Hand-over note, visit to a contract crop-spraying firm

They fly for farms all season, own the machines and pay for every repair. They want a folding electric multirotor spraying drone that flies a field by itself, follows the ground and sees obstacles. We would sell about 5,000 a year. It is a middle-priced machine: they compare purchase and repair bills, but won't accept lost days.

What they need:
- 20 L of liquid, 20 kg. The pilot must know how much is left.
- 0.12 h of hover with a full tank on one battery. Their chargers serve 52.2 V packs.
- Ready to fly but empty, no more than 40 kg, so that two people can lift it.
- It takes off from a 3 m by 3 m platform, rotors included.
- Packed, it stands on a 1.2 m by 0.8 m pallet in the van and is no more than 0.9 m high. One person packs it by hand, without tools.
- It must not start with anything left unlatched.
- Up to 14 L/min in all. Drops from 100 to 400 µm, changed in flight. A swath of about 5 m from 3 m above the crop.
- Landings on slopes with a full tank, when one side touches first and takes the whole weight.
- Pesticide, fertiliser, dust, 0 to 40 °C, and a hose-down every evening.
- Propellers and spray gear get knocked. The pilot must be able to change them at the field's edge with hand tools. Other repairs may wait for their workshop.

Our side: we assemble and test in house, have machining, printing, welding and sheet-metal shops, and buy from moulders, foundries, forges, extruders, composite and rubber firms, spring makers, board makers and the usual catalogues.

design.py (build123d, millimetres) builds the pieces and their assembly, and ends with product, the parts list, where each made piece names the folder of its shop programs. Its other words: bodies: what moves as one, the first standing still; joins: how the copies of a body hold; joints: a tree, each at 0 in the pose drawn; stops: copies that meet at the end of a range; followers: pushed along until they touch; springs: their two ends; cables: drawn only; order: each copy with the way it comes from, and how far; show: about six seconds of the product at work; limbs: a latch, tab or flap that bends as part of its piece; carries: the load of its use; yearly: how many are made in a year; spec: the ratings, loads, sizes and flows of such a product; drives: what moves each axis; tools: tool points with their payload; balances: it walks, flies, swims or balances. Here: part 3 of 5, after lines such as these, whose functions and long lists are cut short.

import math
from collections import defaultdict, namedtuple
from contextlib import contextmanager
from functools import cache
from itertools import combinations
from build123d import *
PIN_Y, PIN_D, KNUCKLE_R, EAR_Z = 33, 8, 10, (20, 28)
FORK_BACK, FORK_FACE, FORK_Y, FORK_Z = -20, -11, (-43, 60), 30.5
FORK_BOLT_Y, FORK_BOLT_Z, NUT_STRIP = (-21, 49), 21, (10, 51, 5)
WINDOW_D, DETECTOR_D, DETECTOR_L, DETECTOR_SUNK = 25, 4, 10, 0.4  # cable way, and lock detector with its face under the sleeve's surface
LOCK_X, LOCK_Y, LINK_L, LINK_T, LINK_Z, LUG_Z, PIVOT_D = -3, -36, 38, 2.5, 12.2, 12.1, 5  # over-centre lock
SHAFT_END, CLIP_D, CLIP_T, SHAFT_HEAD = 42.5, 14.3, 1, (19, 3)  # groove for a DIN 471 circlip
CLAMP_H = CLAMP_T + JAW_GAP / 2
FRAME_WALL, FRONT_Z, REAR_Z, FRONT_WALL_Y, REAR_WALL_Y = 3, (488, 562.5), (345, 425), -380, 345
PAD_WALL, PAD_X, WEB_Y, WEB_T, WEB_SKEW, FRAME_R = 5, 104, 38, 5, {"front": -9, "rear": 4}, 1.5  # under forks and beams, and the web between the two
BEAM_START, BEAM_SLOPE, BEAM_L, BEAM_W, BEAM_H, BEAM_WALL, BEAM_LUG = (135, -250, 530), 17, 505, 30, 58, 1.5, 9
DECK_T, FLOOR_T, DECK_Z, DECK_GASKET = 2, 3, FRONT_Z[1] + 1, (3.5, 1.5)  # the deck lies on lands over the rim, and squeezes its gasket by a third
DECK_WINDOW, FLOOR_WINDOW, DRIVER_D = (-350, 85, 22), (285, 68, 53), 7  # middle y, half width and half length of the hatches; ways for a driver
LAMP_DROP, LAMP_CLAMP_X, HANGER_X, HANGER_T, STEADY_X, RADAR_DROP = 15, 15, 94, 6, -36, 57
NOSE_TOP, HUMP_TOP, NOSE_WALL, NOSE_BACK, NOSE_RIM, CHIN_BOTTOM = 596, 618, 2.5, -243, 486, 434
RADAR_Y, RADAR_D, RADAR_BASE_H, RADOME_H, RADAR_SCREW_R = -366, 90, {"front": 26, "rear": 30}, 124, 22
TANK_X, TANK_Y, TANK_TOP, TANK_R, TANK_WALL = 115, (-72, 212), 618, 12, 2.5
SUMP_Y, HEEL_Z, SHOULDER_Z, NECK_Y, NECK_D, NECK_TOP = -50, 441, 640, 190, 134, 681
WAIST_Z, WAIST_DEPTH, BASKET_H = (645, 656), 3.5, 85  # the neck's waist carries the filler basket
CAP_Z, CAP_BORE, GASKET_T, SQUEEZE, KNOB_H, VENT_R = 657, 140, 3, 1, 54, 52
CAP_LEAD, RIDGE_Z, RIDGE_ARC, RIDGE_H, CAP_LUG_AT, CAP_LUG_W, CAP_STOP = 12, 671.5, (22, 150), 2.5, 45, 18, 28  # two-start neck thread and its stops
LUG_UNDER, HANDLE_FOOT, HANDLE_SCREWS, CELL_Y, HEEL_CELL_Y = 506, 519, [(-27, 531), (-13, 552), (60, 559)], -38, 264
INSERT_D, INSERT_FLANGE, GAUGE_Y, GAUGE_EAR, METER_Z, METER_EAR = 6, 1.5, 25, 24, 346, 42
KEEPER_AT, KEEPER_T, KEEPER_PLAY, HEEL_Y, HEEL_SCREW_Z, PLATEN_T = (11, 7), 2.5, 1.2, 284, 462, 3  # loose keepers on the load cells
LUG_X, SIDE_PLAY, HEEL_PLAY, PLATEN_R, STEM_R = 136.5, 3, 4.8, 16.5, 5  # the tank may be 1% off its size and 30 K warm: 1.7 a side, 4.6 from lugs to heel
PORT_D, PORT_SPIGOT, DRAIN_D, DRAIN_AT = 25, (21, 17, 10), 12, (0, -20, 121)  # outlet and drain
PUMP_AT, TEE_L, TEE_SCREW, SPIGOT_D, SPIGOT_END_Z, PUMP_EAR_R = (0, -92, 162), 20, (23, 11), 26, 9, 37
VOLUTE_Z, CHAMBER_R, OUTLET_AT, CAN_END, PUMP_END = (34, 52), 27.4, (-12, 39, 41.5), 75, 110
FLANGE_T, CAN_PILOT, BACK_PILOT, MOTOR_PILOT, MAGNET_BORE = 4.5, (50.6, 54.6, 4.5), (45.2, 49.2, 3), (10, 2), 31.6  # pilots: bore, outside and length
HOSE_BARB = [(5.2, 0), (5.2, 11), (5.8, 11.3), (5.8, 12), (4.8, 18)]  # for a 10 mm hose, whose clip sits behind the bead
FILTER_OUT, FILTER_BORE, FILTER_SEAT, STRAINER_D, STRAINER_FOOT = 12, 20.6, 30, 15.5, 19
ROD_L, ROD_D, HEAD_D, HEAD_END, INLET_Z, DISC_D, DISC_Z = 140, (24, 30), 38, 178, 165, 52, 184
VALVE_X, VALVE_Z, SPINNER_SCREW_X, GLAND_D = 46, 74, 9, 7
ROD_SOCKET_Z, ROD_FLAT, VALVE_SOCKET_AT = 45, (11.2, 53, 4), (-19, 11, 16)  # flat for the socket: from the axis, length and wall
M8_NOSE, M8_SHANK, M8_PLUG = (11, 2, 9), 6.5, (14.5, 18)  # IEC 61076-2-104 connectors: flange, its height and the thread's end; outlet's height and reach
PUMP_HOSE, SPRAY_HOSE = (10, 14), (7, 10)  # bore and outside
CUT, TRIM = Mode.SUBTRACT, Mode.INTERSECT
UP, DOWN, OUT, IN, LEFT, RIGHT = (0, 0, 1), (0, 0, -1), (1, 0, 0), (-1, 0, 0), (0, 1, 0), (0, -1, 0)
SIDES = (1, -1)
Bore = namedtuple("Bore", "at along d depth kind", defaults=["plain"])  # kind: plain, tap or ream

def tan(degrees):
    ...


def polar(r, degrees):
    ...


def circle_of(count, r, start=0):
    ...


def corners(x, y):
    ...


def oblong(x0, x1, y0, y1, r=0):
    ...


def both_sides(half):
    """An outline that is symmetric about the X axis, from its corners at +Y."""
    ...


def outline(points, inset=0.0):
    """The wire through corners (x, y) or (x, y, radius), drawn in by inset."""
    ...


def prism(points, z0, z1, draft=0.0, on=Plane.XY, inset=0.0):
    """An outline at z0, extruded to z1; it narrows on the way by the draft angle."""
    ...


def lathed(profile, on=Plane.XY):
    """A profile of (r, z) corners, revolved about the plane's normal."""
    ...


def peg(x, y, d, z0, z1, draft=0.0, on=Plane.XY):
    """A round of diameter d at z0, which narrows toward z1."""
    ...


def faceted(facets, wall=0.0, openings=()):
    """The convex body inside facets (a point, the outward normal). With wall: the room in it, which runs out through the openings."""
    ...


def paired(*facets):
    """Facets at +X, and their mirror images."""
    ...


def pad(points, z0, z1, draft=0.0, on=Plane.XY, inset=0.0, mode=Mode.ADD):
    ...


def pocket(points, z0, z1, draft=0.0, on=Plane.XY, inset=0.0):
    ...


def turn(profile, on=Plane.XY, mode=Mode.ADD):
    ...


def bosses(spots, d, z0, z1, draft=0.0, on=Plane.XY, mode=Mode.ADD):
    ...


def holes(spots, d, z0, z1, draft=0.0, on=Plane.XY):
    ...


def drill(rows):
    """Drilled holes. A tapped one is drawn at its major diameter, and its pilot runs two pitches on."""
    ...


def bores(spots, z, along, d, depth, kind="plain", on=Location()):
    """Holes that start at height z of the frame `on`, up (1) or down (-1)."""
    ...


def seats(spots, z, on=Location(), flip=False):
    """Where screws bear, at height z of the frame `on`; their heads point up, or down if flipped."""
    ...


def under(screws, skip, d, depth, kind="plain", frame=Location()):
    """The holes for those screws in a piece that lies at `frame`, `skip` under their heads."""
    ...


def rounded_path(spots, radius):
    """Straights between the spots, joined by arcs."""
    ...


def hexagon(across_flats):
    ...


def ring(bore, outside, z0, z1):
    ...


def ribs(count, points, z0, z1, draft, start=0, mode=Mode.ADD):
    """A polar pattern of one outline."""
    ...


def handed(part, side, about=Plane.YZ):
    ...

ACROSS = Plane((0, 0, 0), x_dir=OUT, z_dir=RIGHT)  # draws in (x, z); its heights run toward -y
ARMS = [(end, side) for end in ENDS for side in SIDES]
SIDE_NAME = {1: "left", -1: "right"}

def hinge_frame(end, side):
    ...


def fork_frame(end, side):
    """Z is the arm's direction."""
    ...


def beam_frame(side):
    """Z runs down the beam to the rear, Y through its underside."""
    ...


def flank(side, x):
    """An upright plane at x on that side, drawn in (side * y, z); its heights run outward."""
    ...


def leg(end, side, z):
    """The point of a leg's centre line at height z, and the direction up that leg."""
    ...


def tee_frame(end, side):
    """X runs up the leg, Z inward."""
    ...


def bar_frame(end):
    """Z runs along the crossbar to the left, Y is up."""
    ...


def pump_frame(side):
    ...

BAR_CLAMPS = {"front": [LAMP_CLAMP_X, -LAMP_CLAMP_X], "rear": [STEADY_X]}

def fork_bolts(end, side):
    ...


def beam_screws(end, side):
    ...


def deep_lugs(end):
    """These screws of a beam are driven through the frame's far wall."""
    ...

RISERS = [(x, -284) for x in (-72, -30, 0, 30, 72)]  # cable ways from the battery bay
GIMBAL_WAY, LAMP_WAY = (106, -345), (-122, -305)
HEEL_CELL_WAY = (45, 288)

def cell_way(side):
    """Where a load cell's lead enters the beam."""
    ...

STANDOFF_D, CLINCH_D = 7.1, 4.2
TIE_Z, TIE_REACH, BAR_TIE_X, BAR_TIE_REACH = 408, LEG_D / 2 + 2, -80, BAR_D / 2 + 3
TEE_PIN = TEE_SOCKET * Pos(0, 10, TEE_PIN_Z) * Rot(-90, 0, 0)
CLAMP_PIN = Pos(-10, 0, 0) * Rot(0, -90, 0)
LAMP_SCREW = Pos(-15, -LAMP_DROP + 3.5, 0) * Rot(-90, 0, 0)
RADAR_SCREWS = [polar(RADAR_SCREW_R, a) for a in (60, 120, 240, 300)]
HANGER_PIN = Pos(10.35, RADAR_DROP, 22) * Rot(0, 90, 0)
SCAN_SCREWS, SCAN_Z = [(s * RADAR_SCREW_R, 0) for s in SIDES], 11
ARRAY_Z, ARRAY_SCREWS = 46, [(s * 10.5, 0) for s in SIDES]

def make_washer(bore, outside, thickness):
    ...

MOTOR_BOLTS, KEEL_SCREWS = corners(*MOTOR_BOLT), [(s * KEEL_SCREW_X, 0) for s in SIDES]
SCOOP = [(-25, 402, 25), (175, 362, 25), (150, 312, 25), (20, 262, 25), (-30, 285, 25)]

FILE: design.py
@cache
def tank_body(wall=0.0):
    """Barrel, sump and shoulder, all with the same round edges, and the neck."""
    barrel = paired(((TANK_X, 0, 0), OUT), ((0, TANK_Y[0], 0), RIGHT), ((0, TANK_Y[1], 0), LEFT), ((0, 0, TANK_TOP), UP), ((0, 0, 186), DOWN),
                    ((TANK_X, 0, 310), (1, 0, -0.62)), ((0, TANK_Y[0], 290), (0, -1, -0.27)), ((0, TANK_Y[1], 335), (0, 1, -0.95)),
                    ((0, TANK_Y[0], 560), (0, -1, 1.2)), ((TANK_X, 0, 578), (1, 0, 1)))
    sump = paired(((44, 0, 0), OUT), ((0, SUMP_Y, 0), RIGHT), (DRAIN_AT, DOWN), ((0, 0, 260), UP), ((0, 5, DRAIN_AT[2]), (0, 1, -0.6)))
    shoulder = paired(((98, 0, 0), OUT), ((0, 98, SHOULDER_Z), (0, -1, 0.4)), ((0, HEEL_Y, 0), LEFT), ((0, 0, SHOULDER_Z), UP), ((0, 0, HEEL_Z), DOWN), ((98, 240, 0), (1, 1, 0)))
    rounded = lambda facets, r=TANK_R: faceted(facets, r).offset_3d([], r - wall, kind=Kind.ARC)
    (low, high), r, shift = WAIST_Z, NECK_D / 2 - wall, wall * tan(22.5)
    waist = [(r, low - shift, 3 - wall), (r - WAIST_DEPTH, low + WAIST_DEPTH - shift, 2 + wall), (r - WAIST_DEPTH, high - WAIST_DEPTH + shift, 2 + wall), (r, high + shift, 3 - wall)]
    neck = lathed([(0, SHOULDER_Z - 10), (r, SHOULDER_Z - 10), *waist, (r, NECK_TOP + bool(wall)), (0, NECK_TOP + bool(wall))], Plane((0, NECK_Y, 0)))
    lugs = paired(((LUG_X, 0, 0), OUT), ((0, CELL_Y - 15, 0), RIGHT), ((0, CELL_Y + 15, 0), LEFT), ((0, 0, LUG_UNDER), DOWN), ((0, 0, HANDLE_FOOT - 0.5), UP))  # on the load cells
    with BuildPart() as part:
        add(rounded(barrel))
        for body, blend in ((rounded(sump), 8), (rounded(shoulder), 8), (neck, 3), (rounded(lugs, 6), 3)):
            add(body)
            fillet(part.edges(Select.NEW), blend + wall)
        for side in SIDES:  # stiffening scoops
            floor = side * (TANK_X - 13 - wall)
            pocket(SCOOP, floor, side * (TANK_X + 1), -40, Plane.YZ, 12 - wall * tan(25))
            fillet(part.edges(Select.NEW), 8 - wall)
            fillet(part.faces().filter_by(Plane.YZ).filter_by_position(Axis.X, floor - 0.01, floor + 0.01).edges(), 6 + wall)
    return part.part


def neck_thread():
    """Two ridges, each across the parting line. A stop under the lower end of each catches the cap's lug just past tight."""
    (start, end), r = RIDGE_ARC, NECK_D / 2
    path = Edge.make_helix(CAP_LEAD, CAP_LEAD * (end - start) / 360, r)
    section = Plane.XZ * Face(outline(both_sides([(r + RIDGE_H, 0.7), (r - 0.8, 1.35)])))
    ridge = Solid.sweep(section, Wire([path]), is_frenet=True)
    y = polar(r + 1, CAP_STOP)[1]
    stop = prism(oblong(y - 5, y, -6.5, 0, 1), 50, r + 3, 2, Plane.YZ) & lathed(ring(2 * r - 1, 2 * (r + RIDGE_H - 0.1), -8, 1))
    return [Pos(0, NECK_Y, RIDGE_Z) * Rot(0, 0, turned) * part for turned in (0, 180) for part in (Rot(0, 0, start) * ridge, stop)]

def tank_fixings():
    """The seats of the inserts' flanges, by what they carry."""
    front = lambda y, spots: seats(spots, -y, ACROSS.location)
    return {"tee": front(SUMP_Y, [(x, PUMP_AT[2] + z) for z, x in corners(*TEE_SCREW)]), "meter": front(TANK_Y[0], [(0, METER_Z + s * METER_EAR) for s in SIDES]),
            "gauge": seats([(s * GAUGE_EAR, GAUGE_Y) for s in SIDES], TANK_TOP), "heel": [Pos(0, HEEL_Y, HEEL_SCREW_Z) * Rot(-90, 0, 0)],
            **{side: seats([(side * y, z) for y, z in HANDLE_SCREWS], 0, flank(side, TANK_X)) for side in SIDES}}


TANK_BORES = [*[hole for group in tank_fixings().values() for hole in under(group, 0, INSERT_D, 4)], Bore((0, SUMP_Y, PUMP_AT[2]), LEFT, PORT_D, 4),
              *bores([(0, GAUGE_Y)], TANK_TOP, -1, 16, 4), Bore(DRAIN_AT, UP, DRAIN_D, 4)]


def make_tank():
    with BuildPart() as part:
        add([tank_body(), *neck_thread()])
        add(tank_body(TANK_WALL), mode=CUT)
        drill(TANK_BORES)
    return part.part


BASKET_Z = WAIST_Z[1] + TANK_WALL * tan(22.5)


def make_filler_basket():
    """Its rim lies in the cone over the neck's waist; the 30-mesh gauze over its windows is left off"""
    r = NECK_D / 2 - TANK_WALL
    with BuildPart() as part:
        turn([(0, -BASKET_H), (r - 12, -BASKET_H), (r - 4.5, -2.2), (r - 2.2, -2.2), (r - 0.7, -0.7), (r - 0.7, 1), (r - 5.8, 1), (r - 13.4, 1.5 - BASKET_H), (0, 1.5 - BASKET_H)])
        ribs(8, both_sides([(r, 21), (r - 20, 14.5)]), 8 - BASKET_H, -12, 0, mode=CUT)
    return part.part


def make_tank_insert():
    """Closed-end M4 rivet nut with a seal under its head, as set. Its knurled shank bites into the wall against turning; the knurl is left off"""
    r, wall = INSERT_D / 2, -TANK_WALL
    with BuildPart() as part:
        turn([(0, -14), (r, -14), (r, wall - 1.2), (r + 1.4, wall - 1.2, 0.5), (r + 1.4, wall, 0.5), (r, wall), (r, 0), (5, 0), (5, INSERT_FLANGE), (2.2, INSERT_FLANGE),
              (2.2, -4), (2, -4), (2, -13), (0, -13)])
    return part.part


CAP_UNDER = NECK_TOP + GASKET_T - SQUEEZE - CAP_Z
LUG_LEADS = CAP_LUG_AT - math.degrees(CAP_LUG_W / NECK_D)  # shut, the lug bears on the ridge here
CAP_LUG_TOP = RIDGE_Z + CAP_LEAD * (LUG_LEADS - RIDGE_ARC[0]) / 360 - 1.08 - CAP_Z
VENTS, CAP_GASKET = circle_of(2, VENT_R), (NECK_D - 12, NECK_D + 1, GASKET_T)
CAP_LUG = oblong(NECK_D / 2 + 0.7, CAP_BORE / 2 + 0.5, -CAP_LUG_W / 2, CAP_LUG_W / 2)


def cap_room():
    """The gasket is stretched over a lip that stands into the neck"""
    lip = CAP_GASKET[0] / 2 + 0.3
    return lathed([(0, -1), (CAP_BORE / 2 + 0.56, -1), (CAP_BORE / 2 + 0.3, CAP_UNDER), (lip, CAP_UNDER), (lip - 0.08, CAP_UNDER - 4, 0.6), (lip - 1.6, CAP_UNDER - 4, 0.6),
                   (lip - 1.8, CAP_UNDER), (33.3, CAP_UNDER, 2), (31.6, KNOB_H - 3, 2), (0, KNOB_H - 3)])


def cap_windows():
    """The mould forms the top of each lug through one of these, outside the seal"""
    return [prism(CAP_LUG, CAP_LUG_TOP, CAP_UNDER + 4, -0.7, Plane.XY.rotated((0, 0, CAP_LUG_AT + turned)), -0.05) for turned in (0, 180)]


def make_tank_cap():
    with BuildPart() as part:
        turn([(0, 0), (73.9, 0), (73.3, CAP_UNDER + 3, 2), (36, CAP_UNDER + 3, 1.5), (34.4, KNOB_H, 3), (0, KNOB_H)])
        ribs(18, oblong(72, 75.6, -2.2, 2.2), 0, CAP_UNDER - 2, 1.5)
        add(cap_room(), mode=CUT)
        ribs(2, CAP_LUG, CAP_LUG_TOP, CAP_LUG_TOP - 3, 1, CAP_LUG_AT)
        add(cap_windows(), mode=CUT)
        holes([(0, 0)], 30, KNOB_H - 4, KNOB_H + 1)
        holes(VENTS, 6, CAP_UNDER - 1, CAP_UNDER + 4)
    return part.part


def make_cap_gasket():
    return make_washer(*CAP_GASKET)


def make_cap_plug():
    """Shuts the filling port in the knob."""
    with BuildPart() as part:
        turn([(0, 2.5), (30, 2.5, 1), (30, 0), (15.3, 0), (15.3, -3.1), (15.8, -3.6), (14, -6), (12.5, -6), (12.5, 0), (0, 0)])
        pad(oblong(25, 39, -8, 8, 4), 0, 2.5)
    return part.part


def make_vent_valve():
    with BuildPart() as part:
        turn([(1.5, -6), (2.6, -6), (3.4, -3.6), (3.4, -3.05), (2.95, -3.05), (2.95, 0), (7, 0), (7, 3, 1), (0, 3), (0, 0), (1.5, 0)])
    return part.part


def make_drain_plug():
    """An expanding plug in the sump's floor; z = 0 is under its flange"""
    r = DRAIN_D / 2
    with BuildPart() as part:
        turn([(0, -9), (r - 0.5, -9), (r + 0.7, -5), (r + 0.3, -TANK_WALL), (r + 0.3, 0), (10, 0), (10, 2.5, 1), (0, 2.5)])
        pad(oblong(-9, 9, -2, 2, 1.5), 2, 10)
    return part.part


TANK_HANDLE = [(-46, HANDLE_FOOT, 3), (-12, HANDLE_FOOT, 3), (-8, 538, 8), (8, 550, 8), (70, 550, 5), (70, 568, 5), (-16, 568, 14), (-42, 543, 14)]
HANDLE_X = TANK_X + INSERT_FLANGE


def make_tank_handle(side):
    """A channel that stands over the tank's lug."""
    with BuildPart() as part:
        pad(TANK_HANDLE, HANDLE_X, LUG_X, 1, Plane.YZ)
        pocket(TANK_HANDLE, HANDLE_X + 3.5, LUG_X + 1, -1, Plane.YZ, 3.8)
        holes(HANDLE_SCREWS, 4.5, HANDLE_X - 1, HANDLE_X + 4, -1, Plane.YZ)
    return handed(part.part, side)


def make_level_gauge():
    """Float tube down to the sump"""
    with BuildPart() as part:
        turn([(0, -440), (6, -440), (6, -12), (7.8, -10), (7.8, INSERT_FLANGE), (17, INSERT_FLANGE), (17, 10), (12, 16), (0, 16)])
        pad(oblong(-GAUGE_EAR - 5, GAUGE_EAR + 5, -5, 5, 4), INSERT_FLANGE, INSERT_FLANGE + 3)
        holes([(s * GAUGE_EAR, 0) for s in SIDES], 4.3, 0, 6)
    return part.part


METER_PORT_X, METER_H, BARB_L = 12, 68, HOSE_BARB[-1][1]


def make_flow_meter():
    """Two channels, each from a barb below to a push-in fitting on the side, and the tank's plug board."""
    with BuildPart() as part:
        pad(oblong(-22, 22, -METER_H / 2, METER_H / 2, 4), 0, 24)
        chamfer(part.faces().sort_by(Axis.Z)[-1].edges(), 2)
        pad(oblong(-5, 5, -METER_EAR - 5, METER_EAR + 5, 4), 0, 3)
        holes([(0, s * METER_EAR) for s in SIDES], 4.3, -1, 4)
        for side in SIDES:
            turn([(0, 0), *HOSE_BARB, (0, BARB_L)], Plane((side * METER_PORT_X, -METER_H / 2, 14), z_dir=RIGHT))
            bosses([(24, 14)], SPRAY_HOSE[1] + 5, side * 21, side * 32, on=Plane.YZ)
            holes([(side * METER_PORT_X, 14)], 6.5, -27, METER_H / 2 + BARB_L + 1, on=ACROSS)
            holes([(24, 14)], 6.5, side * METER_PORT_X, side * 33, on=Plane.YZ)
    return part.part


# ---------------------------------------------------------------- pumps
TEE_FACE = SUMP_Y - PUMP_AT[1] - INSERT_FLANGE
TEE_FLANGE, TEE_END = (TEE_SCREW[0] + 6, TEE_SCREW[1] + 6), TEE_FACE + PORT_SPIGOT[2]
PUMP_EARS = circle_of(4, PUMP_EAR_R, 45)


CORED_D = SPIGOT_D - 2.4  # as moulded, before the M26 x 1.5 is tapped
NECK, GLAND_H = (24, 16.2, 21), 2.8  # a 24 x 2 O-ring seals between the spigot's neck and the tee, so that no thread passes it by
FILTER = Rot(0, -90, 0) * Pos(0, 0, FILTER_OUT)  # the tee's third port looks forward, and is cut like the pumps' two
SUMP_TEE_BORES = [Bore((0, 0, TEE_L), DOWN, SPIGOT_D - 1.5, 2 * TEE_L + 1), *[Bore((0, 0, way * TEE_L), (0, 0, -way), SPIGOT_D, 13, "tap") for way in SIDES],
                  *bores([(0, 0)], TEE_L, -1, SPIGOT_D, 13, "tap", FILTER)]


def tee_bore():
    return [room for way in SIDES for room in (peg(0, 0, CORED_D, 0, way * (TEE_L + 1), -0.6), peg(0, 0, NECK[0] + 3, way * (TEE_L - GLAND_H), way * (TEE_L + 1)))]


def filter_room():
    """The strainer stands in it with a gap all round, through which the clean liquid reaches the pumps."""
    gland, seat, r = NECK[0] / 2 + 1.5, -FILTER_OUT - FILTER_SEAT, FILTER_BORE / 2
    return lathed([(0, seat), (r - 0.4, seat), (r, 0), (CORED_D / 2, 2), (CORED_D / 2 + 0.2, TEE_L - GLAND_H), (gland, TEE_L - GLAND_H), (gland, TEE_L - 0.5), (gland + 0.3, TEE_L),
                   (gland + 0.3, TEE_L + 1), (0, TEE_L + 1)], Plane(FILTER))


def tee_ports():
    return [peg(0, 0, PORT_SPIGOT[1], TEE_END + 1, FILTER_SEAT, 0.6, Plane.YZ), *[peg(y, z, 4.5, TEE_FACE + 1, TEE_FACE - 4, 1, Plane.YZ) for y, z in corners(*TEE_SCREW)]]


def make_sump_tee(machined=True):
    y, z = TEE_FLANGE
    with BuildPart() as part:
        turn([(0, 0), (FILTER_BORE / 2 + 2.7, 0), (FILTER_BORE / 2 + 2.4, FILTER_SEAT + 2), (11.3, FILTER_SEAT + 4), (11.3, TEE_FACE - 1), (0, TEE_FACE - 1)], Plane.YZ)
        bosses([(0, 0)], 32.6, -FILTER_OUT, TEE_L, on=Plane(FILTER))
        for way in SIDES:
            bosses([(0, 0)], 33.6, 0, way * TEE_L, 1)
            pad(oblong(TEE_FACE - 3.6, TEE_FACE + 2, -y, y), 0, way * z, 0.6)
        split(bisect_by=Plane.YZ.offset(TEE_FACE), keep=Keep.BOTTOM)
        r = PORT_SPIGOT[0] / 2
        turn([(0, TEE_FACE - 1), (r + 0.05, TEE_FACE - 1), (r - 0.05, TEE_END - 1), (r - 0.7, TEE_END), (0, TEE_END)], Plane.YZ)
        for room in (*tee_bore(), filter_room(), *tee_ports()):
            add(room, mode=CUT)
        if machined:
            drill(SUMP_TEE_BORES)
    return part.part


def spigot_profile(machined, end):
    """M26 x 1.5 from its tip, and the neck for the O-ring."""
    r, tip = SPIGOT_D / 2, SPIGOT_END_Z
    if not machined:
        return [(0, tip), (r + 0.2, tip), (r + 0.5, end)]
    return [(0, tip), (r - 1, tip), (r, tip + 1), (r, NECK[1]), (NECK[0] / 2, NECK[1]), (NECK[0] / 2, min(NECK[2], end)), *([(r, NECK[2]), (r, end)] if end > NECK[2] else [])]


FILTER_CAP_END = TEE_L + 13


def filter_cap_room():
    return peg(0, 0, 31.4, FILTER_CAP_END, TEE_L + 3, 1)


def strainer_socket(tight=0.0):
    return peg(0, 0, STRAINER_D + 0.1 + tight, SPIGOT_END_Z, STRAINER_FOOT, 0.6)


def make_filter_cap(machined=True):
    """It unscrews by hand and brings the strainer out with the dirt inside it. The tank is emptied first, through its filler, with the hand pump from the box"""
    with BuildPart() as part:
        turn([*spigot_profile(machined, TEE_L), (18.5, TEE_L), (18.3, FILTER_CAP_END), (0, FILTER_CAP_END)])
        ribs(12, oblong(17, 20.5, -1.4, 1.4), TEE_L, FILTER_CAP_END - 1, 1.5)
        add([filter_cap_room(), strainer_socket()], mode=CUT)
    return part.part


def make_sump_grommet():
    """Squeezed by a fifth between the tee's spigot and the tank's hole, so that the seal needs no clamping force; z = 0 is under its flange."""
    inner, outer = PORT_SPIGOT[0] / 2 - 0.25, PORT_D / 2 + 0.25
    with BuildPart() as part:
        turn([(inner, -7), (outer - 0.6, -7), (outer + 0.7, -TANK_WALL - 1.5), (outer, -TANK_WALL), (outer, 0), (16, 0), (16, INSERT_FLANGE), (inner, INSERT_FLANGE)])
    return part.part


def make_strainer():
    """A cage whose open nose slides into the tee's inlet, with less play than the mesh is wide; the 50-mesh gauze over its windows is left off"""
    nose, r = -FILTER_OUT - FILTER_SEAT, STRAINER_D / 2
    with BuildPart() as part:
        turn([(0, nose - 6), (r + 0.1, nose - 6), (r + 0.45, nose - 5), (r + 0.45, nose + 1), (r, nose + 1), (r, SPIGOT_END_Z), (0, SPIGOT_END_Z)])
        add(strainer_socket(0.06))
        holes([(0, 0)], STRAINER_D - 3, nose - 7, SPIGOT_END_Z - 1)
        for z0, z1 in ((nose + 2, -FILTER_OUT - 12), (-FILTER_OUT - 10, SPIGOT_END_Z - 3)):
            for way in (Plane.XY, Plane.XY.rotated((0, 0, 90))):
                pocket(oblong(-9, 9, -3.6, 3.6), z0, z1, on=way)
    return part.part


COLLAR_END = TEE_L + 11
COLLAR_BORES = [Bore((0, 0, COLLAR_END), DOWN, SPIGOT_D, 14, "tap")]


def make_pump_collar(machined=True):
    """Locks the volute in the tee with its outlet up, and shuts the O-ring in."""
    z0, z1 = TEE_L, COLLAR_END
    with BuildPart() as part:
        bosses([(0, 0)], 34.6, z0, z1, 1)
        ribs(12, oblong(16.5, 21, -1.6, 1.6), z0, z1, 1.5)
        holes([(0, 0)], CORED_D + 0.2, z0, z1, -1)
        if machined:
            drill(COLLAR_BORES)
    return part.part


def eared(z0, z1, hole):
    """The round flange with four ears that volute and can share."""
    bosses([(0, 0)], 2 * PUMP_EAR_R - 0.6, z0, z1, 1)
    bosses(PUMP_EARS, 11, z0, z1, 1)
    holes(PUMP_EARS, hole, z0, z1, -1)


def volute_room():
    """A 54 x 2 O-ring lies in the rebate at its mouth and is squeezed radially on the can's pilot, so that it seals however the flange gives."""
    (z0, z1), gland = VOLUTE_Z, CAN_PILOT[1] / 2 + 1.55
    return lathed([(0, z0 + 3), (CHAMBER_R - 0.2, z0 + 3, 1.5), (CHAMBER_R, z1 - GLAND_H), (gland, z1 - GLAND_H, 0.4), (gland, z1 - 0.6), (gland + 0.3, z1), (0, z1)])


def outlet_bore():
    x, y, z = OUTLET_AT
    return peg(x, z, 7, -y - BARB_L, -15, 0.6, ACROSS)


def web_core():
    return prism(oblong(OUTLET_AT[0] - 3, OUTLET_AT[0] + 3, 30.8, OUTLET_AT[1] - 3.8, 1), VOLUTE_Z[1], VOLUTE_Z[1] - 4, 1)


def before_outlet(y):
    """In (y, z), from y to the end of the web that joins the outlet to the flange."""
    return [(y, OUTLET_AT[2]), (OUTLET_AT[1] - 1, OUTLET_AT[2]), (OUTLET_AT[1] - 1.5, VOLUTE_Z[1]), (y, VOLUTE_Z[1])]


SPINDLE_D, SPINDLE_SEAT, MAGNET_Z, IMPELLER_Z = 5, 4, (52.5, 65), (39, 49, 66.5)
BUSH_OD, THRUST_D, THRUST_T, BALANCE_R = 7, 13, 1.5, 15.5  # carbon bush with its thrust collar, and the circle of the balance holes
MAGNET_KEY = oblong(-5.7, 5.7, -1.5, 1.5)  # across the inner magnet's bore
THRUST_Z = IMPELLER_Z[1] - THRUST_T
SPINDLE_TOP, SPINDLE_STEP = THRUST_Z - 2.7, IMPELLER_Z[2] + 0.3


def make_volute(machined=True):
    """A post on a rib across the inlet takes the impeller's thrust from the spindle's head."""
    (z0, z1), (x, y, z), back = VOLUTE_Z, OUTLET_AT, VOLUTE_Z[1] - FLANGE_T
    with BuildPart() as part:
        eared(z1, back, 3.6)
        turn([*spigot_profile(machined, z0), (30, z0, 3), (30.3, back - 5.5), (33, back), (33, z1 - 1), (0, z1 - 1)])
        for angle in range(45, 360, 90):  # a gusset on each side of each screw
            for side in SIDES:
                gusset = [(28, back + 1), (PUMP_EAR_R + 1, back + 1), (PUMP_EAR_R + 1, back), (29, z0 + 3), (28, z0 + 3)]
                add(Rot(0, 0, angle) * (prism(gusset, side * 2, side * 7, on=ACROSS) & prism(oblong(20, 45, -side * 3.2, -side * 5.2), back + 1, z0, 1)))
        turn([(0, 15 - y), (5.5, 15 - y), (5.5, 0), *HOSE_BARB, (0, BARB_L)], Plane((x, y, z), z_dir=LEFT))
        add(prism(before_outlet(15), x - 6, x + 6, on=Plane.YZ) & prism(oblong(x - 5.8, x + 5.8, 10, y + 5), z1, z, 1))
        holes([(0, 0)], 18.6, 8, z0 + 4, 0.6)
        add([volute_room(), outlet_bore(), web_core()], mode=CUT)
        pad(oblong(-10.5, 10.5, -1.3, 1.3), z0 + 3, z0 - 4, 2)
        turn([(0, z0 - 5), (1.6, z0 - 5), (2.3, z0 + 3), (2, SPINDLE_TOP - 0.1), (0, SPINDLE_TOP - 0.1)])
    return part.part


def can_room():
    return lathed([(0, VOLUTE_Z[1]), (13.4, VOLUTE_Z[1]), (13.1, CAN_END - 2), (0, CAN_END - 2)])


CAN_BORES = bores([(0, 0)], SPINDLE_STEP, 1, SPINDLE_SEAT, CAN_END - 3.2 - SPINDLE_STEP, "ream")


def make_pump_can(machined=True):
    """The closed shell between the two magnet rings. One pilot centres the volute on it, and the other centres it between the housing's ribs, each within 0.1.
    With the motor's pilot, casting and run-out the outer magnet may stand 0.35 off, in a gap of 0.7."""
    face, (bore, outside, length), (back_bore, back_outside, back_length) = VOLUTE_Z[1], CAN_PILOT, BACK_PILOT
    with BuildPart() as part:
        eared(face, HOUSING_Z, 3.8)
        turn([(bore / 2, face), (outside / 2, face), (outside / 2 - 0.04, face - length + 0.8), (outside / 2 - 0.5, face - length), (bore / 2 + 0.1, face - length)])
        turn([(back_bore / 2, HOUSING_Z), (back_outside / 2, HOUSING_Z), (back_outside / 2 - 0.06, HOUSING_Z + back_length - 0.5), (back_outside / 2 - 0.5, HOUSING_Z + back_length),
              (back_bore / 2 + 0.1, HOUSING_Z + back_length)])
        bosses([(0, 0)], 30.2, VOLUTE_Z[1] + 1, CAN_END, 0.8)
        add(can_room(), mode=CUT)
        bosses([(0, 0)], 9.5, CAN_END - 1, SPINDLE_STEP, 1)
        holes([(0, 0)], SPINDLE_SEAT - 0.6, IMPELLER_Z[2], CAN_END - 3.2)
        if machined:
            drill(CAN_BORES)
    return part.part


def make_spindle():
    """The impeller's bush runs on it with 0.08 of play; its end is pressed into the can's reamed seat, 0.04 tight, and the volute's post keeps it there."""
    z, journal, seat = THRUST_Z - 0.2, SPINDLE_D / 2 - 0.04, SPINDLE_SEAT / 2 + 0.02
    with BuildPart() as part:
        turn([(0, SPINDLE_TOP), (THRUST_D / 2 - 1.5, SPINDLE_TOP), (THRUST_D / 2, z - 1), (THRUST_D / 2, z), (journal, z), (journal, SPINDLE_STEP), (seat, SPINDLE_STEP), (seat, CAN_END - 4.2), (seat - 0.4, CAN_END - 3.8), (0, CAN_END - 3.8)])
    return part.part


def make_impeller_bush():
    """Pressed in 0.04 tight. Its collar takes the thrust on the spindle's head, over 113 mm2."""
    r, back, end = BUSH_OD / 2 + 0.02, IMPELLER_Z[1], IMPELLER_Z[2]
    with BuildPart() as part:
        turn([(SPINDLE_D / 2, THRUST_Z), (THRUST_D / 2, THRUST_Z), (THRUST_D / 2, back), (r, back), (r, end - 0.4), (r - 0.3, end), (SPINDLE_D / 2, end)])
    return part.part


IMPELLER_BORES = bores([(0, 0)], IMPELLER_Z[2], -1, BUSH_OD, IMPELLER_Z[2] - IMPELLER_Z[1] + 2, "ream")


def make_impeller(machined=True):
    """Moulded through its magnet ring, whose two keyways it fills."""
    tips, back, end = IMPELLER_Z
    with BuildPart() as part:
        turn([(0, back), (24, back), (23.9, back + 2.5), (12.6, back + 2.5), (12.5, MAGNET_Z[0]), (5, MAGNET_Z[0]), (5, MAGNET_Z[1]), (6, MAGNET_Z[1]), (5.9, end), (0, end)])
        pad(MAGNET_KEY, *MAGNET_Z)
        ribs(7, oblong(9, 23.5, -1.1, 1.1), back + 1, tips, 1)
        holes([(0, 0)], BUSH_OD - 0.4, back, end, 0.6)
        holes(circle_of(7, BALANCE_R, 180 / 7), 3, back + 3, back, 1)
        if machined:
            drill(IMPELLER_BORES)
    return part.part


def make_inner_magnet():
    with BuildPart() as part:
        turn(ring(10, 25, *MAGNET_Z))
        pocket(MAGNET_KEY, *MAGNET_Z)
    return part.part


def make_outer_magnet():
    with BuildPart() as part:
        turn([(MAGNET_BORE / 2, HOUSING_Z + 1.5), (21, HOUSING_Z + 1.5), (21, CAN_END + 4), (7, CAN_END + 4), (7, CAN_END + 8), (2.985, CAN_END + 8), (2.985, CAN_END + 1), (MAGNET_BORE / 2, CAN_END + 1)])
        pad(oblong(2.5, 3.5, -2, 2), CAN_END + 1, CAN_END + 8)
    return part.part


PUMP_MOTOR_SCREWS = circle_of(2, 15)


def make_pump_stator():
    z0, z1, (pilot, high) = CAN_END + 9, PUMP_END - 3, MOTOR_PILOT
    with BuildPart() as part:
        turn([(3.03, z0), (23, z0), (23, z1), (pilot / 2, z1), (pilot / 2, z1 + high - 0.4), (pilot / 2 - 0.4, z1 + high), (0, z1 + high), (0, z1 - 3), (3.03, z1 - 3), (3.03, z1 - 7), (11, z1 - 7), (11, z0 + 4), (3.03, z0 + 4)])
        holes(PUMP_MOTOR_SCREWS, 3, z1 + 1, z1 - 7)
    return part.part


def make_pump_rotor():
    z0, z1 = CAN_END + 9, PUMP_END - 3
    with BuildPart() as part:
        turn([(0, CAN_END + 1), (3, CAN_END + 1), (3, z0 + 4.1), (10.6, z0 + 4.1), (10.6, z1 - 7.1), (3, z1 - 7.1), (3, z1 - 3.5), (0, z1 - 3.5)])
        pocket(oblong(2.5, 4, -3, 3), CAN_END, CAN_END + 8)
    return part.part


HOUSING_Z = VOLUTE_Z[1] + 2.5
CABLE_BOX = oblong(-17, 17, 10, 45, 6)


def housing_rooms():
    floor, seat, deep = PUMP_END - 3, MOTOR_PILOT[0] / 2 + 0.05, MOTOR_PILOT[1] + 0.3
    return [lathed([(0, HOUSING_Z - 1), (34.2, HOUSING_Z - 1), (31.6, floor, 4), (seat + 0.04, floor), (seat, floor + deep), (0, floor + deep)]),
            prism(CABLE_BOX, HOUSING_Z - 1, PUMP_END - 9, 2, inset=2.5)]


PUMP_LEAD_Z = CAN_END + 18
PUMP_GLAND = Pos(0, CABLE_BOX[2][1] - (PUMP_LEAD_Z - HOUSING_Z) * tan(2), PUMP_LEAD_Z) * Rot(-88, 0, 0)
HOUSING_BORES = [*under([PUMP_GLAND], 0, GLAND_D, 4), *bores(PUMP_EARS, HOUSING_Z, 1, 3, 10, "tap"), *bores(PUMP_MOTOR_SCREWS, PUMP_END, -1, 3.4, 4),
                 Bore((*polar(37, 259), HOUSING_Z + 5), (*polar(1, 79), 0), 2, 5)]  # the last one is a weep hole


def make_pump_housing(machined=True):
    """It is the motor's heat sink, and its inner ribs back the can's flange against the pressure."""
    fan = lambda angle: Plane.XY.rotated((0, 0, angle))
    with BuildPart() as part:
        turn([(0, HOUSING_Z), (36.7, HOUSING_Z), (34, PUMP_END, 6), (0, PUMP_END)])
        pad(CABLE_BOX, HOUSING_Z, PUMP_END - 6.5, 2)
        bosses(PUMP_EARS, 7.6, HOUSING_Z, HOUSING_Z + 14, 1.5)
        for angle in (0, 22, 158, 180, 202, 248, 270, 292, 338):
            pad(oblong(32, 39, -1.7, 1.7), HOUSING_Z, PUMP_END - 8, 1, fan(angle))
        ribs(6, oblong(7, 28, -1.3, 1.3, 1), PUMP_END - 1, PUMP_END + 2, 4, 30)
        bosses([(0, 0)], 17, PUMP_END - 1, PUMP_END + 2.5, 10)
        add(housing_rooms(), mode=CUT)
        for angle in (22, 60, 120, 158, 202, 248, 292, 338):
            add(prism(oblong(23.5, 40, -2, 2), PUMP_END - 2, HOUSING_Z, 1.3, fan(angle)) & lathed([(0, HOUSING_Z), (35.4, HOUSING_Z), (32.8, PUMP_END - 2, 5), (0, PUMP_END - 2)]))
        if machined:
            drill(HOUSING_BORES)
    return part.part


# ---------------------------------------------------------------- atomizers
def rod_d(z):
    return ROD_D[0] + (ROD_D[1] - ROD_D[0]) * z / ROD_L


def rod_flat(inward=0.0):
    """All beyond the flat that seats the socket, or beyond the inner face of its wall."""
    y, length = ROD_FLAT[0], ROD_FLAT[1] + inward
    return prism([(inward - y, -1), (inward - y - (length + 1) * tan(0.6), length), (-20, length), (-20, -1)], -20, 20, on=Plane.YZ)


def rod_room():
    return lathed([(0, 4), (rod_d(4) / 2 - 2.5, 4), (rod_d(ROD_L) / 2 - 2.5, ROD_L), (0, ROD_L)]) - rod_flat(ROD_FLAT[2])


ROD_SOCKET = Pos(0, -ROD_FLAT[0] - (ROD_SOCKET_Z + 1) * tan(0.6), ROD_SOCKET_Z) * Rot(90.6, 0, 0)
ROD_BORES = [*under([ROD_SOCKET], 0, 8, ROD_FLAT[2] + 1, "tap"), *bores(KEEL_SCREWS, 0, 1, 4.3, 5)]  # M8 x 0.5


def make_atomizer_rod(machined=True):
    """It stands in the rotor's wash, and is the motor's heat sink."""
    with BuildPart() as part:
        turn([(0, 0), (ROD_D[0] / 2, 0), (rod_d(ROD_L - 3) / 2, ROD_L - 3), (17.5, ROD_L - 3), (17.6, ROD_L), (0, ROD_L)])
        add([rod_room(), rod_flat()], mode=CUT)
        if machined:
            drill(ROD_BORES)
    return part.part


SPINNER_R = 11.3


def make_heat_sleeve():
    """Fills the gap between the atomizer's motor and its rod"""
    z0, z1 = ROD_L - 34, ROD_L - 2
    with BuildPart() as part:
        turn([(SPINNER_R - 0.25, z0), (rod_d(z0) / 2 - 2.45, z0), (rod_d(z1) / 2 - 2.45, z1), (SPINNER_R - 0.25, z1)])
    return part.part


HEAD_THREAD, COLLAR_MOUTH, COLLAR_MINOR = 11, ROD_L + 10, HEAD_D - 1.6  # M38 x 1.5


def make_atomizer_collar(machined=True):
    z0, z1, r, minor = ROD_L - 6.5, COLLAR_MOUTH, HEAD_D / 2, COLLAR_MINOR / 2
    bore = [(minor, ROD_L - 3), (minor, ROD_L - 0.5), (r, ROD_L - 0.5), (r, z1)] if machined else [(minor - 0.5, ROD_L - 3), (minor - 0.3, z1)]
    with BuildPart() as part:
        bosses([(0, 0)], 44.6, z1, z0, 1)
        ribs(10, oblong(21, 25.5, -2, 2), z1, z0 + 3, 2)
        turn([(0, z0), (15.2, z0), (15.2, ROD_L - 3), *bore, (0, z1)], mode=CUT)
    return part.part


SPINNER_SCREWS, INLET_X, SEAL = [(0, s * SPINNER_SCREW_X) for s in SIDES], 33, (5, 9, 2)


def head_rooms():
    return [lathed([(6.15, ROD_L + 3), (16, ROD_L + 3), (16.5, HEAD_END), (5.8, HEAD_END)]),
            lathed([(0, ROD_L), (2.9, ROD_L), (3.3, HEAD_END - SEAL[2]), (SEAL[1] / 2, HEAD_END - SEAL[2]), (SEAL[1] / 2, HEAD_END), (0, HEAD_END)])]


def inlet_bore():
    return peg(0, INLET_Z, 4.8, INLET_X, 14, 0.6, Plane.YZ)


def inlet_stub():
    return peg(0, INLET_Z, 8.3, 15, INLET_X, 0.6, Plane.YZ)


def make_atomizer_head(machined=True):
    """The liquid chamber, open toward the disc, round the tube that keeps the shaft dry."""
    r, run_out = HEAD_D / 2, ROD_L + HEAD_THREAD + 3
    threaded = [(r - 1, ROD_L), (r, ROD_L + 1), (r, run_out)] if machined else [(r + 0.15, ROD_L)]
    with BuildPart() as part:
        turn([(0, ROD_L), *threaded, (r + 0.3, run_out), (r + 0.56, HEAD_END), (0, HEAD_END)])
        add(inlet_stub())
        add([*head_rooms(), inlet_bore()], mode=CUT)
        holes(SPINNER_SCREWS, 3.3, ROD_L - 1, ROD_L + 4)
    return part.part


def make_atomizer_stator():
    with BuildPart() as part:
        turn([(0, ROD_L - 36), (SPINNER_R, ROD_L - 36), (SPINNER_R, ROD_L), (SEAL[0] / 2 + 0.02, ROD_L), (SEAL[0] / 2 + 0.02, ROD_L - 7), (6.3, ROD_L - 7), (6.3, ROD_L - 32), (0, ROD_L - 32)])
        holes(SPINNER_SCREWS, 3, ROD_L + 1, ROD_L - 6.5)
    return part.part


SHOULDER_END, DISC_WASHER = HEAD_END + 1, (4.3, 9, 0.8)  # the nut clamps the disc on a washer, against the shaft's shoulder
DISC_HUB = SHOULDER_END + DISC_WASHER[2]


def make_atomizer_rotor():
    with BuildPart() as part:
        turn([(0, ROD_L - 31.9), (6, ROD_L - 31.9), (6, ROD_L - 7.1), (SEAL[0] / 2, ROD_L - 7.1), (SEAL[0] / 2, SHOULDER_END), (2, SHOULDER_END), (2, DISC_Z + 8.5), (0, DISC_Z + 8.5)])
        pocket(oblong(1.5, 3, -3, 3), SHOULDER_END + 0.3, DISC_Z + 9)
    return part.part


def make_atomizer_disc():
    """Vanes sling the liquid at a ring of teeth."""
    with BuildPart() as part:
        bosses([(0, 0)], DISC_D, DISC_Z + 2, DISC_Z, 2)
        bosses([(0, 0)], 9, DISC_Z + 1, DISC_HUB, 1)
        ribs(12, oblong(7, 21, -0.7, 0.7), DISC_Z + 1, DISC_Z - 3.5, 1)
        bosses(circle_of(30, DISC_D / 2 - 1.8), 2.2, DISC_Z + 1, DISC_Z - 4, 2)
        add(peg(0, 0, 4.2, DISC_Z + 2, DISC_HUB, 0.6) & prism(oblong(-3, 1.62, -3, 3), DISC_Z + 2, DISC_HUB, 0.6), mode=CUT)
    return part.part


def make_valve_bracket():
    z0, z1 = VALVE_Z - 14, VALVE_Z
    with BuildPart() as part:
        pad(oblong(0, VALVE_X + 12, -12, 12, 10), z1, z1 - 3, 2)
        bosses([(0, 0)], rod_d(z1) + 6, z1, z0, 1.2)
        pad([(13, z1 - 1), (33, z1 - 1), (33, z1 - 3.5), (13, z0 + 1)], -1.2, 1.2, on=ACROSS)
        turn([(0, z0), (rod_d(z0) / 2 + 0.02, z0), (rod_d(z1) / 2 + 0.02, z1), (0, z1)], mode=CUT)
        holes([(VALVE_X, 0)], 14.3, z1 - 4, z1 + 1)
    return part.part


VALVE_L, STUB_L, NIPPLE_L = 32, 11, 8
STUB_END, VALVE_SOCKET = VALVE_L + STUB_L - 3, Plane(VALVE_SOCKET_AT, x_dir=DOWN, z_dir=LEFT).location


def make_valve():
    """Solenoid valve with an M14 x 1.5 stub and a hose nipple at each end, and an M8 socket on its coil; z = 0 is its upper shoulder."""
    with BuildPart() as part:
        turn([(2.6, -STUB_L - NIPPLE_L), (3.8, -STUB_L - NIPPLE_L), (3.8, -STUB_L), (7, -STUB_L), (7, 0), (10.5, 0), (10.5, VALVE_L), (7, VALVE_L), (7, STUB_END), (3.8, STUB_END),
              (3.8, STUB_END + NIPPLE_L), (2.6, STUB_END + NIPPLE_L)])
        pad(oblong(-29, -8, -11, 11, 4), 3, VALVE_L - 2)
        turn([(0, 0), *socket_nose()], Plane(VALVE_SOCKET))
    return part.part


NUT_BORES = [Bore((0, 0, 0), UP, 14, 8.6, "tap")]  # M14 x 1.5


def make_hose_nut(machined=True):
    with BuildPart() as part:
        bosses([(0, 0)], 19, 0, 14.5, 1)
        ribs(6, oblong(8.5, 11, -1.4, 1.4), 0, 12, 2)
        turn([(0, 0), (6, 0), (5.85, 11), (SPRAY_HOSE[1] / 2 - 0.1, 12), (SPRAY_HOSE[1] / 2 - 0.1, 14.5), (0, 14.5)], mode=CUT)
        if machined:
            drill(NUT_BORES)
    return part.part


def make_hose(spots, radius, bore, outside):
    path = rounded_path(spots, radius)
    with BuildPart() as part:
        with BuildSketch(Plane(spots[0], z_dir=Vector(spots[1]) - Vector(spots[0]))):
            Circle(outside / 2)
            Circle(bore / 2, mode=CUT)
        sweep(path=path)
    return part.part


METER = Pos(0, TANK_Y[0] - INSERT_FLANGE, METER_Z) * ACROSS.location


def pump_hose_ends(side):
    """On the volute's outlet and on the flow meter's inlet; both point along the hose."""
    x, y, z = OUTLET_AT
    return Pos((pump_frame(side) * Pos(x, y + 0.5, z)).position), Pos((METER * Pos(side * METER_PORT_X, -METER_H / 2 - 0.5, 14)).position) * Rot(180, 0, 0)


def make_pump_hose(side):
    low, high = pump_hose_ends(side)
    return make_hose([(at * Pos(0, 0, s)).position for at, s in ((low, 0), (low, 29), (high, 29), (high, 0))], 36, *PUMP_HOSE)


def make_spray_hose():
    return make_hose([(VALVE_X, 0, VALVE_Z + STUB_END), (VALVE_X, 0, BARB_ROOT)], 0, *SPRAY_HOSE)


BARB_ROOT = INLET_Z - 7


def make_inlet_elbow():
    """Its push-in end grips the head's stub, and its barb takes the straight hose from the valve."""
    with BuildPart() as part:
        bosses([(0, INLET_Z)], 13.5, INLET_X - 12, INLET_X + 2, on=Plane.YZ)
        bosses([(0, INLET_Z)], 9, INLET_X, VALVE_X, on=Plane.YZ)
        turn([(0, BARB_ROOT - 12), (3.3, BARB_ROOT - 12), (3.8, BARB_ROOT - 9), (3.8, BARB_ROOT), (5.5, BARB_ROOT), (5.5, INLET_Z + 5.5, 2), (0, INLET_Z + 5.5)], Plane((VALVE_X, 0, 0)))
        add(inlet_stub(), mode=CUT)
        holes([(0, INLET_Z)], 4.8, INLET_X - 1, VALVE_X, on=Plane.YZ)
        holes([(VALVE_X, 0)], 5.2, BARB_ROOT - 13, INLET_Z + 3)
    return part.part


def make_hose_clip(d):
    with BuildPart() as part:
        turn(ring(d - 0.2, d + 1, 0, 5))
        pad(oblong(d / 2 + 0.2, d / 2 + 2.8, -2, 2, 0.6), 0, 5)
    return part.part


# ---------------------------------------------------------------- standard parts
KEY = {3: 2.5, 4: 3, 5: 4}


def make_cap_screw(d, length):
    head = {3: 5.5, 4: 7, 5: 8.5}[d] / 2
    with BuildPart() as part:
        turn([(0, -length), (0.38 * d, -length), (d / 2, 0.12 * d - length), (d / 2, 0), (head, 0), (head, 0.9 * d), (0.9 * head, d), (0, d)])
        pocket(hexagon(KEY[d]), 0.45 * d, d)
    return part.part


def make_button_screw(d, length):
    head, high = {3: 5.7, 4: 7.6}[d] / 2, 0.55 * d
    with BuildPart() as part:
        turn([(0, -length), (0.38 * d, -length), (d / 2, 0.12 * d - length), (d / 2, 0), (head, 0), (head, 0.15 * high), (0.85 * head, 0.55 * high), (0.45 * head, high), (0, high)])
        pocket(hexagon(0.62 * d), 0.35 * high, high)
    return part.part


def make_tapping_screw(d, length):
    head, high = 0.95 * d, 0.83 * d
    with BuildPart() as part:
        turn([(0, -length), (0.1 * d, -length), (d / 2, 0.8 * d - length), (d / 2, 0), (head, 0), (head, 0.55 * high), (0.65 * head, high), (0, high)])
        ribs(2, oblong(-0.45 * d, 0.45 * d, -0.12 * d, 0.12 * d), 0.45 * high, high, 0, mode=CUT)
        ribs(2, oblong(-0.12 * d, 0.12 * d, -0.45 * d, 0.45 * d), 0.45 * high, high, 0, mode=CUT)
    return part.part


def make_nut(d, across_flats, flats_h, height):
    with BuildPart() as part:
        pad(hexagon(across_flats), 0, flats_h)
        if height > flats_h:
            bosses([(0, 0)], 0.94 * across_flats, flats_h, height, 20)
        holes([(0, 0)], d, 0, height)
    return part.part

def make_pin(d, length):
    with BuildPart() as part:
        turn([(0, 0), (d / 2 - 0.3, 0), (d / 2, 0.5), (d / 2, length - 0.5), (d / 2 - 0.3, length), (0, length)])
    return part.part


def make_standoff():
    with BuildPart() as part:
        turn(ring(4, STANDOFF_D, 0, NOSE_TOP - NOSE_WALL - DECK_Z))
    return part.part


def make_clinch_nut():
    with BuildPart() as part:
        turn([(1.5, -0.9), (CLINCH_D / 2, -0.9), (CLINCH_D / 2, 0), (3.15, 0), (3.15, 1.5), (1.5, 1.5)])
    return part.part


SHOULDER_L, HINGE_THREAD, SPRING_WASHER = 2 * EAR_Z[1] - 1, 11, (6.4, 14, 1.5)
PIVOT_L, PIVOT_THREAD, BLADE_BOLT_L = 30, 8, 2 * CLAMP_H - 1


def make_shoulder_screw(d, length, thread_d, thread_l, head, high):
    r, t, end = d / 2 - 0.02, thread_d / 2, -length - thread_l
    with BuildPart() as part:
        turn([(0, end), (t - 0.6, end), (t, end + 0.6), (t, -length), (r - 0.2, -length), (r, 0.3 - length), (r, 0), (head / 2, 0), (head / 2, high - 0.5), (head / 2 - 0.5, high), (0, high)])
        pocket(hexagon(d / 2), 0.4 * high, high)
    return part.part


def make_hinge_pin():
    """ISO 7379 shoulder screw. The shoulder ends inside the lower ear, so that the nut draws the ears in and sets the friction: it is tightened
    on its spring washer, with 4.5 to 7.5 N m, until the plates hold 11 N m, a folded arm at 30 degrees of tilt."""
    return make_shoulder_screw(PIN_D, SHOULDER_L, 6, HINGE_THREAD, 13, 5.5)


def make_blade_bolt():
    """ISO 7379 shoulder screw. Its plain shoulder takes the blade's pull in both reamed jaws; the nut, at 7 N m on its spring washer, clamps them on the bush."""
    return make_shoulder_screw(PIN_D, BLADE_BOLT_L, 6, HINGE_THREAD, 13, 5.5)


def make_lock_pivot():
    return make_shoulder_screw(PIVOT_D, PIVOT_L, 4, PIVOT_THREAD, 9, 4)


def make_circlip():
    with BuildPart() as part:
        turn(ring(CLIP_D, 18.8, 0, CLIP_T))
        pocket(oblong(0, 12, -1, 1), 0, CLIP_T)
    return part.part


def make_cable_bush(hole, length, squeeze=0.2, leads=()):
    """z = 0 is under its flange. With leads (x, y, d) it is a seal: a web shuts it round them, and their holes are drawn as stretched."""
    r = hole / 2
    with BuildPart() as part:
        turn([(r - 1.5, -length), (r - 0.3, -length), (r + squeeze, 0.8 - length), (r + squeeze, 0), (r + 2, 0), (r + 2, 1.5, 0.7), (r - 1.5, 1.5, 0.7)])
        if leads:
            bosses([(0, 0)], hole - 1, -2, 1.5)
        for x, y, d in leads:
            holes([(x, y)], d, -length, 2)
    return part.part


def make_blanking_plug():
    r = DRIVER_D / 2
    with BuildPart() as part:
        turn([(0, -26), (r - 0.4, -26), (r + 0.25, -24), (r + 0.25, 0), (r + 1, 0), (r + 1, 1.5, 0.5), (0, 1.5)])
    return part.part


def socket_nose():
    flange, high, end = M8_NOSE
    return [(flange / 2, 0), (flange / 2, high), (4, high), (4, end - 0.5), (3.5, end), (0, end)]


def make_panel_socket():
    """M8 x 1 for the plug and M8 x 0.5 for the panel, against which an O-ring under its flange seals; z = 0 is the panel's face."""
    with BuildPart() as part:
        turn([(0, -M8_SHANK), (3.6, -M8_SHANK), (4, 0.4 - M8_SHANK), (4, 0), *socket_nose()])
    return part.part


def make_angled_plug():
    """Its coupling nut and its moulded body, about the socket's z = 0; the lead leaves along X."""
    (_, high, end), (z, reach) = M8_NOSE, M8_PLUG
    with BuildPart() as part:
        turn([(4, high + 1), (5, high + 1), (5, end + 1), (4.2, end + 1), (4.2, z + 4.2, 2), (0, z + 4.2), (0, end), (4, end)])
        ribs(12, oblong(4.6, 5.5, -0.4, 0.4), high + 1, end + 1, 0, mode=CUT)
        turn([(0, 0), (3.8, 0), (3.8, 9), (3, reach), (0, reach)], Plane((0, 0, z), z_dir=OUT))
    return part.part


def make_o_ring(bore, cord):
    with BuildPart() as part:
        Torus((bore + cord) / 2, cord / 2)
    return part.part


# ---------------------------------------------------------------- putting it together
PLACES, BODIES, JOINS, JOINTS, STOPS, DRIVES, ORDER = defaultdict(list), {"frame": []}, [], [], [], [], []
SPRINGS, FOLLOWERS, LIMBS = [], [], []
benches = [ORDER]
HERE = Location()


def point(frame, *at):
    return [round(v, 3) for v in (frame * Pos(*at)).position]


def heading(frame, way):
    return [round(v, 5) for v in ((frame * Pos(way)).position - frame.position).normalized()]


def copy_of(piece, at, body):
    PLACES[piece].append(at)
    BODIES.setdefault(body, []).append(name := f"{piece}-{len(PLACES[piece])}")
    return name


def step(names, way, travel):
    benches[-1].append({"put": names, "from": way, "travel": travel} if any("put" in s for s in benches[-1]) else {"put": names})


def put(piece, at=HERE, way=UP, travel=40, body="frame", **joins):
    """One copy at its place. It comes from `way` in its own frame; joins are kind=the copy or copies that it is joined to."""
    name = copy_of(piece, at, body)
    step([name], heading(at, way), travel)
    JOINS.extend([name, other, kind] for kind, others in joins.items() for other in ([others] if isinstance(others, str) else others))
    return name


def wrap(piece, at, other, how, kind, body="frame"):
    """An open band that is laid round `other` and closed there."""
    benches[-1].append({"put": [name := copy_of(piece, at, body)], "in_place": how})
    JOINS.extend([name, one, kind] for one in ([other] if isinstance(other, str) else other))


def unit(fixed, moving, at, bodies, way=UP, travel=40):
    """The two halves of a bought unit that moves."""
    names = [copy_of(piece, at, body) for piece, body in zip((fixed, moving), bodies)]
    step(names, heading(at, way), travel)
    return names


def screws(piece, places, body="frame", sunk=0):
    return [put(piece, at, UP, float(piece.rpartition("x")[2]) + 2 + sunk, body) for at in places]


def bolts(piece, nut, places, grip, body="frame"):
    names = screws(piece, places, body)
    for at in places:
        put(nut, at * Pos(0, 0, -grip) * Rot(180, 0, 0), UP, 12, body)
    return names


@contextmanager
def aside(group, way=UP, travel=100, **path):
    """What is put inside is built on a bench of its own, and then brought in as one."""
    benches.append([])
    yield
    ORDER.append({"group": group, "steps": benches.pop()})
    step(["@" + group], list(way), travel)
    if path:
        benches[-1][-1] = {"put": ["@" + group], **path}


def hinge(name, on, frame, at=(0, 0, 0), axis=UP, **words):
    JOINTS.append({"name": name, "type": "hinge", "on": on, "moves": name, "at": point(frame, *at), "axis": heading(frame, axis), **words})


def drive(name, by, rated, peak, rpm):
    DRIVES.append({"joint": name, "by": by, "rated": rated, "peak": peak, "speed": rpm * 6})


def arm_name(end, side):
    return f"{end} {SIDE_NAME[side]}"


def bushes(hole, places, wall):
    for at in places:
        put(f"Cable bush {hole}", at, travel=9, press=wall)


def build_frame():
    frames = {"front": put("Front frame")}
    for side in SIDES:
        beam = put(f"{SIDE_NAME[side].title()} beam", beam_frame(side))
        bushes(10, [cell_way(side)], beam)
        screws("Cap screw M5x20", beam_screws("front", side))
        for x, y in deep_lugs("front"):
            put("Blanking plug", *seats([(x, y)], -117.5 if x * side > 0 else -129.5, beam_frame(side), True), travel=30, press=frames["front"])
    frames["rear"] = put("Rear frame", way=heading(beam_frame(1), UP))
    forks = {}
    for side in SIDES:
        screws("Cap screw M5x20", beam_screws("rear", side))
    for end, side in ARMS:
        forks[end, side] = put("Hinge fork", hinge_frame(end, side), OUT)
        inner, outer = fork_bolts(end, side)[:2], fork_bolts(end, side)[2:]
        bolts("Cap screw M5x22", "Lock nut M5", inner, FORK_FACE - FORK_BACK + PAD_WALL)
        strip = fork_frame(end, side) * Pos(FORK_BOLT_Y[1], 0, FORK_BACK - PAD_WALL - NUT_STRIP[2])
        put("Nut strip", strip, heading(strip.inverse(), UP if end == "front" else DOWN), 75)
        screws("Cap screw M5x20", outer)
        at_beam = seats([(0, 0)], -PAD_WALL if end == "front" else BEAM_L + PAD_WALL, beam_frame(side), end == "front")
        bushes(WINDOW_D, at_beam, frames[end])
        put("Fork seal" if end == "front" else "Fork grommet", *seats([(0, 0)], FORK_BACK - PAD_WALL, fork_frame(end, side), True), travel=28, press=frames[end])
    for x, y in RISERS:
        put("Riser seal" if x else "Trunk seal", Pos(x, y, FRONT_Z[0] + FRAME_WALL), travel=9, press=frames["front"])
    bushes(10, [*seats([GIMBAL_WAY], FRONT_Z[0] + FRAME_WALL), *seats([LAMP_WAY], FRONT_Z[0], flip=True)], frames["front"])
    bushes(10, seats([HEEL_CELL_WAY], REAR_Z[1]), frames["rear"])
    return forks


def build_radar(end, at):
    name = f"{end} radar"
    base = put(f"{end.title()} radar base", at)
    put("Cable bush 10", at * Pos(0, 0, 3), press=base)
    scanner = unit("Scan stator", "Scan rotor", at, ("frame", name))
    screws("Button screw M3x8", seats(SCAN_SCREWS, SCAN_Z + 2.5, at), sunk=35)
    put("Radar array", at, body=name)
    screws("Button screw M3x8", seats(ARRAY_SCREWS, ARRAY_Z + 2.5, at), name, 95)
    put("Radome", at * Pos(0, 0, RADAR_BASE_H[end]), travel=130, glue=base)
    hinge(name, "frame", at)
    drive(name, scanner, 0.03, 0.08, 900)


REAR_RADAR = bar_frame("rear") * Pos(0, -RADAR_DROP, HANGER_X) * Rot(0, 180, 0)
LAMP = Pos(bar_frame("front").position - Vector(0, 0, LAMP_DROP))


def build_crossbar(end):
    bar = bar_frame(end)
    tube = put(f"{end.title()} crossbar", bar)
    clamps = [bar * Pos(0, 0, x) for x in BAR_CLAMPS[end]]
    for at, x in zip(clamps, BAR_CLAMPS[end]):
        put("Bar clamp", at, (0, 0, math.copysign(1, x)), 190)
        bolts("Button screw M3x25", "Lock nut M3", [at * CLAMP_PIN], 20)
    if end == "front":
        put("Lamp", LAMP, DOWN)
        screws("Button screw M3x8", [at * LAMP_SCREW for at in clamps])
        wrap("Bar tie", Plane(bar.position + Vector(BAR_TIE_X, 0, 0), x_dir=LEFT, z_dir=OUT).location, tube, "tied", "tie")
    else:
        with aside("rear radar", OUT, 180):
            build_radar("rear", REAR_RADAR)
            hanger = put("Radar hanger", REAR_RADAR, DOWN)
            put("Lead boot", REAR_RADAR * Pos(0, 0, -HANGER_T) * Rot(180, 0, 0), travel=10, press=hanger)
            screws("Button screw M4x12", seats(RADAR_SCREWS, -HANGER_T, REAR_RADAR, True))
        bolts("Button screw M3x25", "Lock nut M3", [REAR_RADAR * HANGER_PIN], 20.7)
    for side in SIDES:
        put("Crossbar tee", tee_frame(end, side), heading(tee_frame(end, side).inverse(), (side, 0, 0)), 30)
        bolts("Button screw M3x25", "Lock nut M3", [tee_frame(end, side) * TEE_PIN], 20)


def tie_frame(side):
    """X points to the rear, where a lead runs up the leg."""
    at, up = leg("front", side, TIE_Z)
    return Plane(at, x_dir=Vector(LEFT) - up * up.Y, z_dir=up * side).location
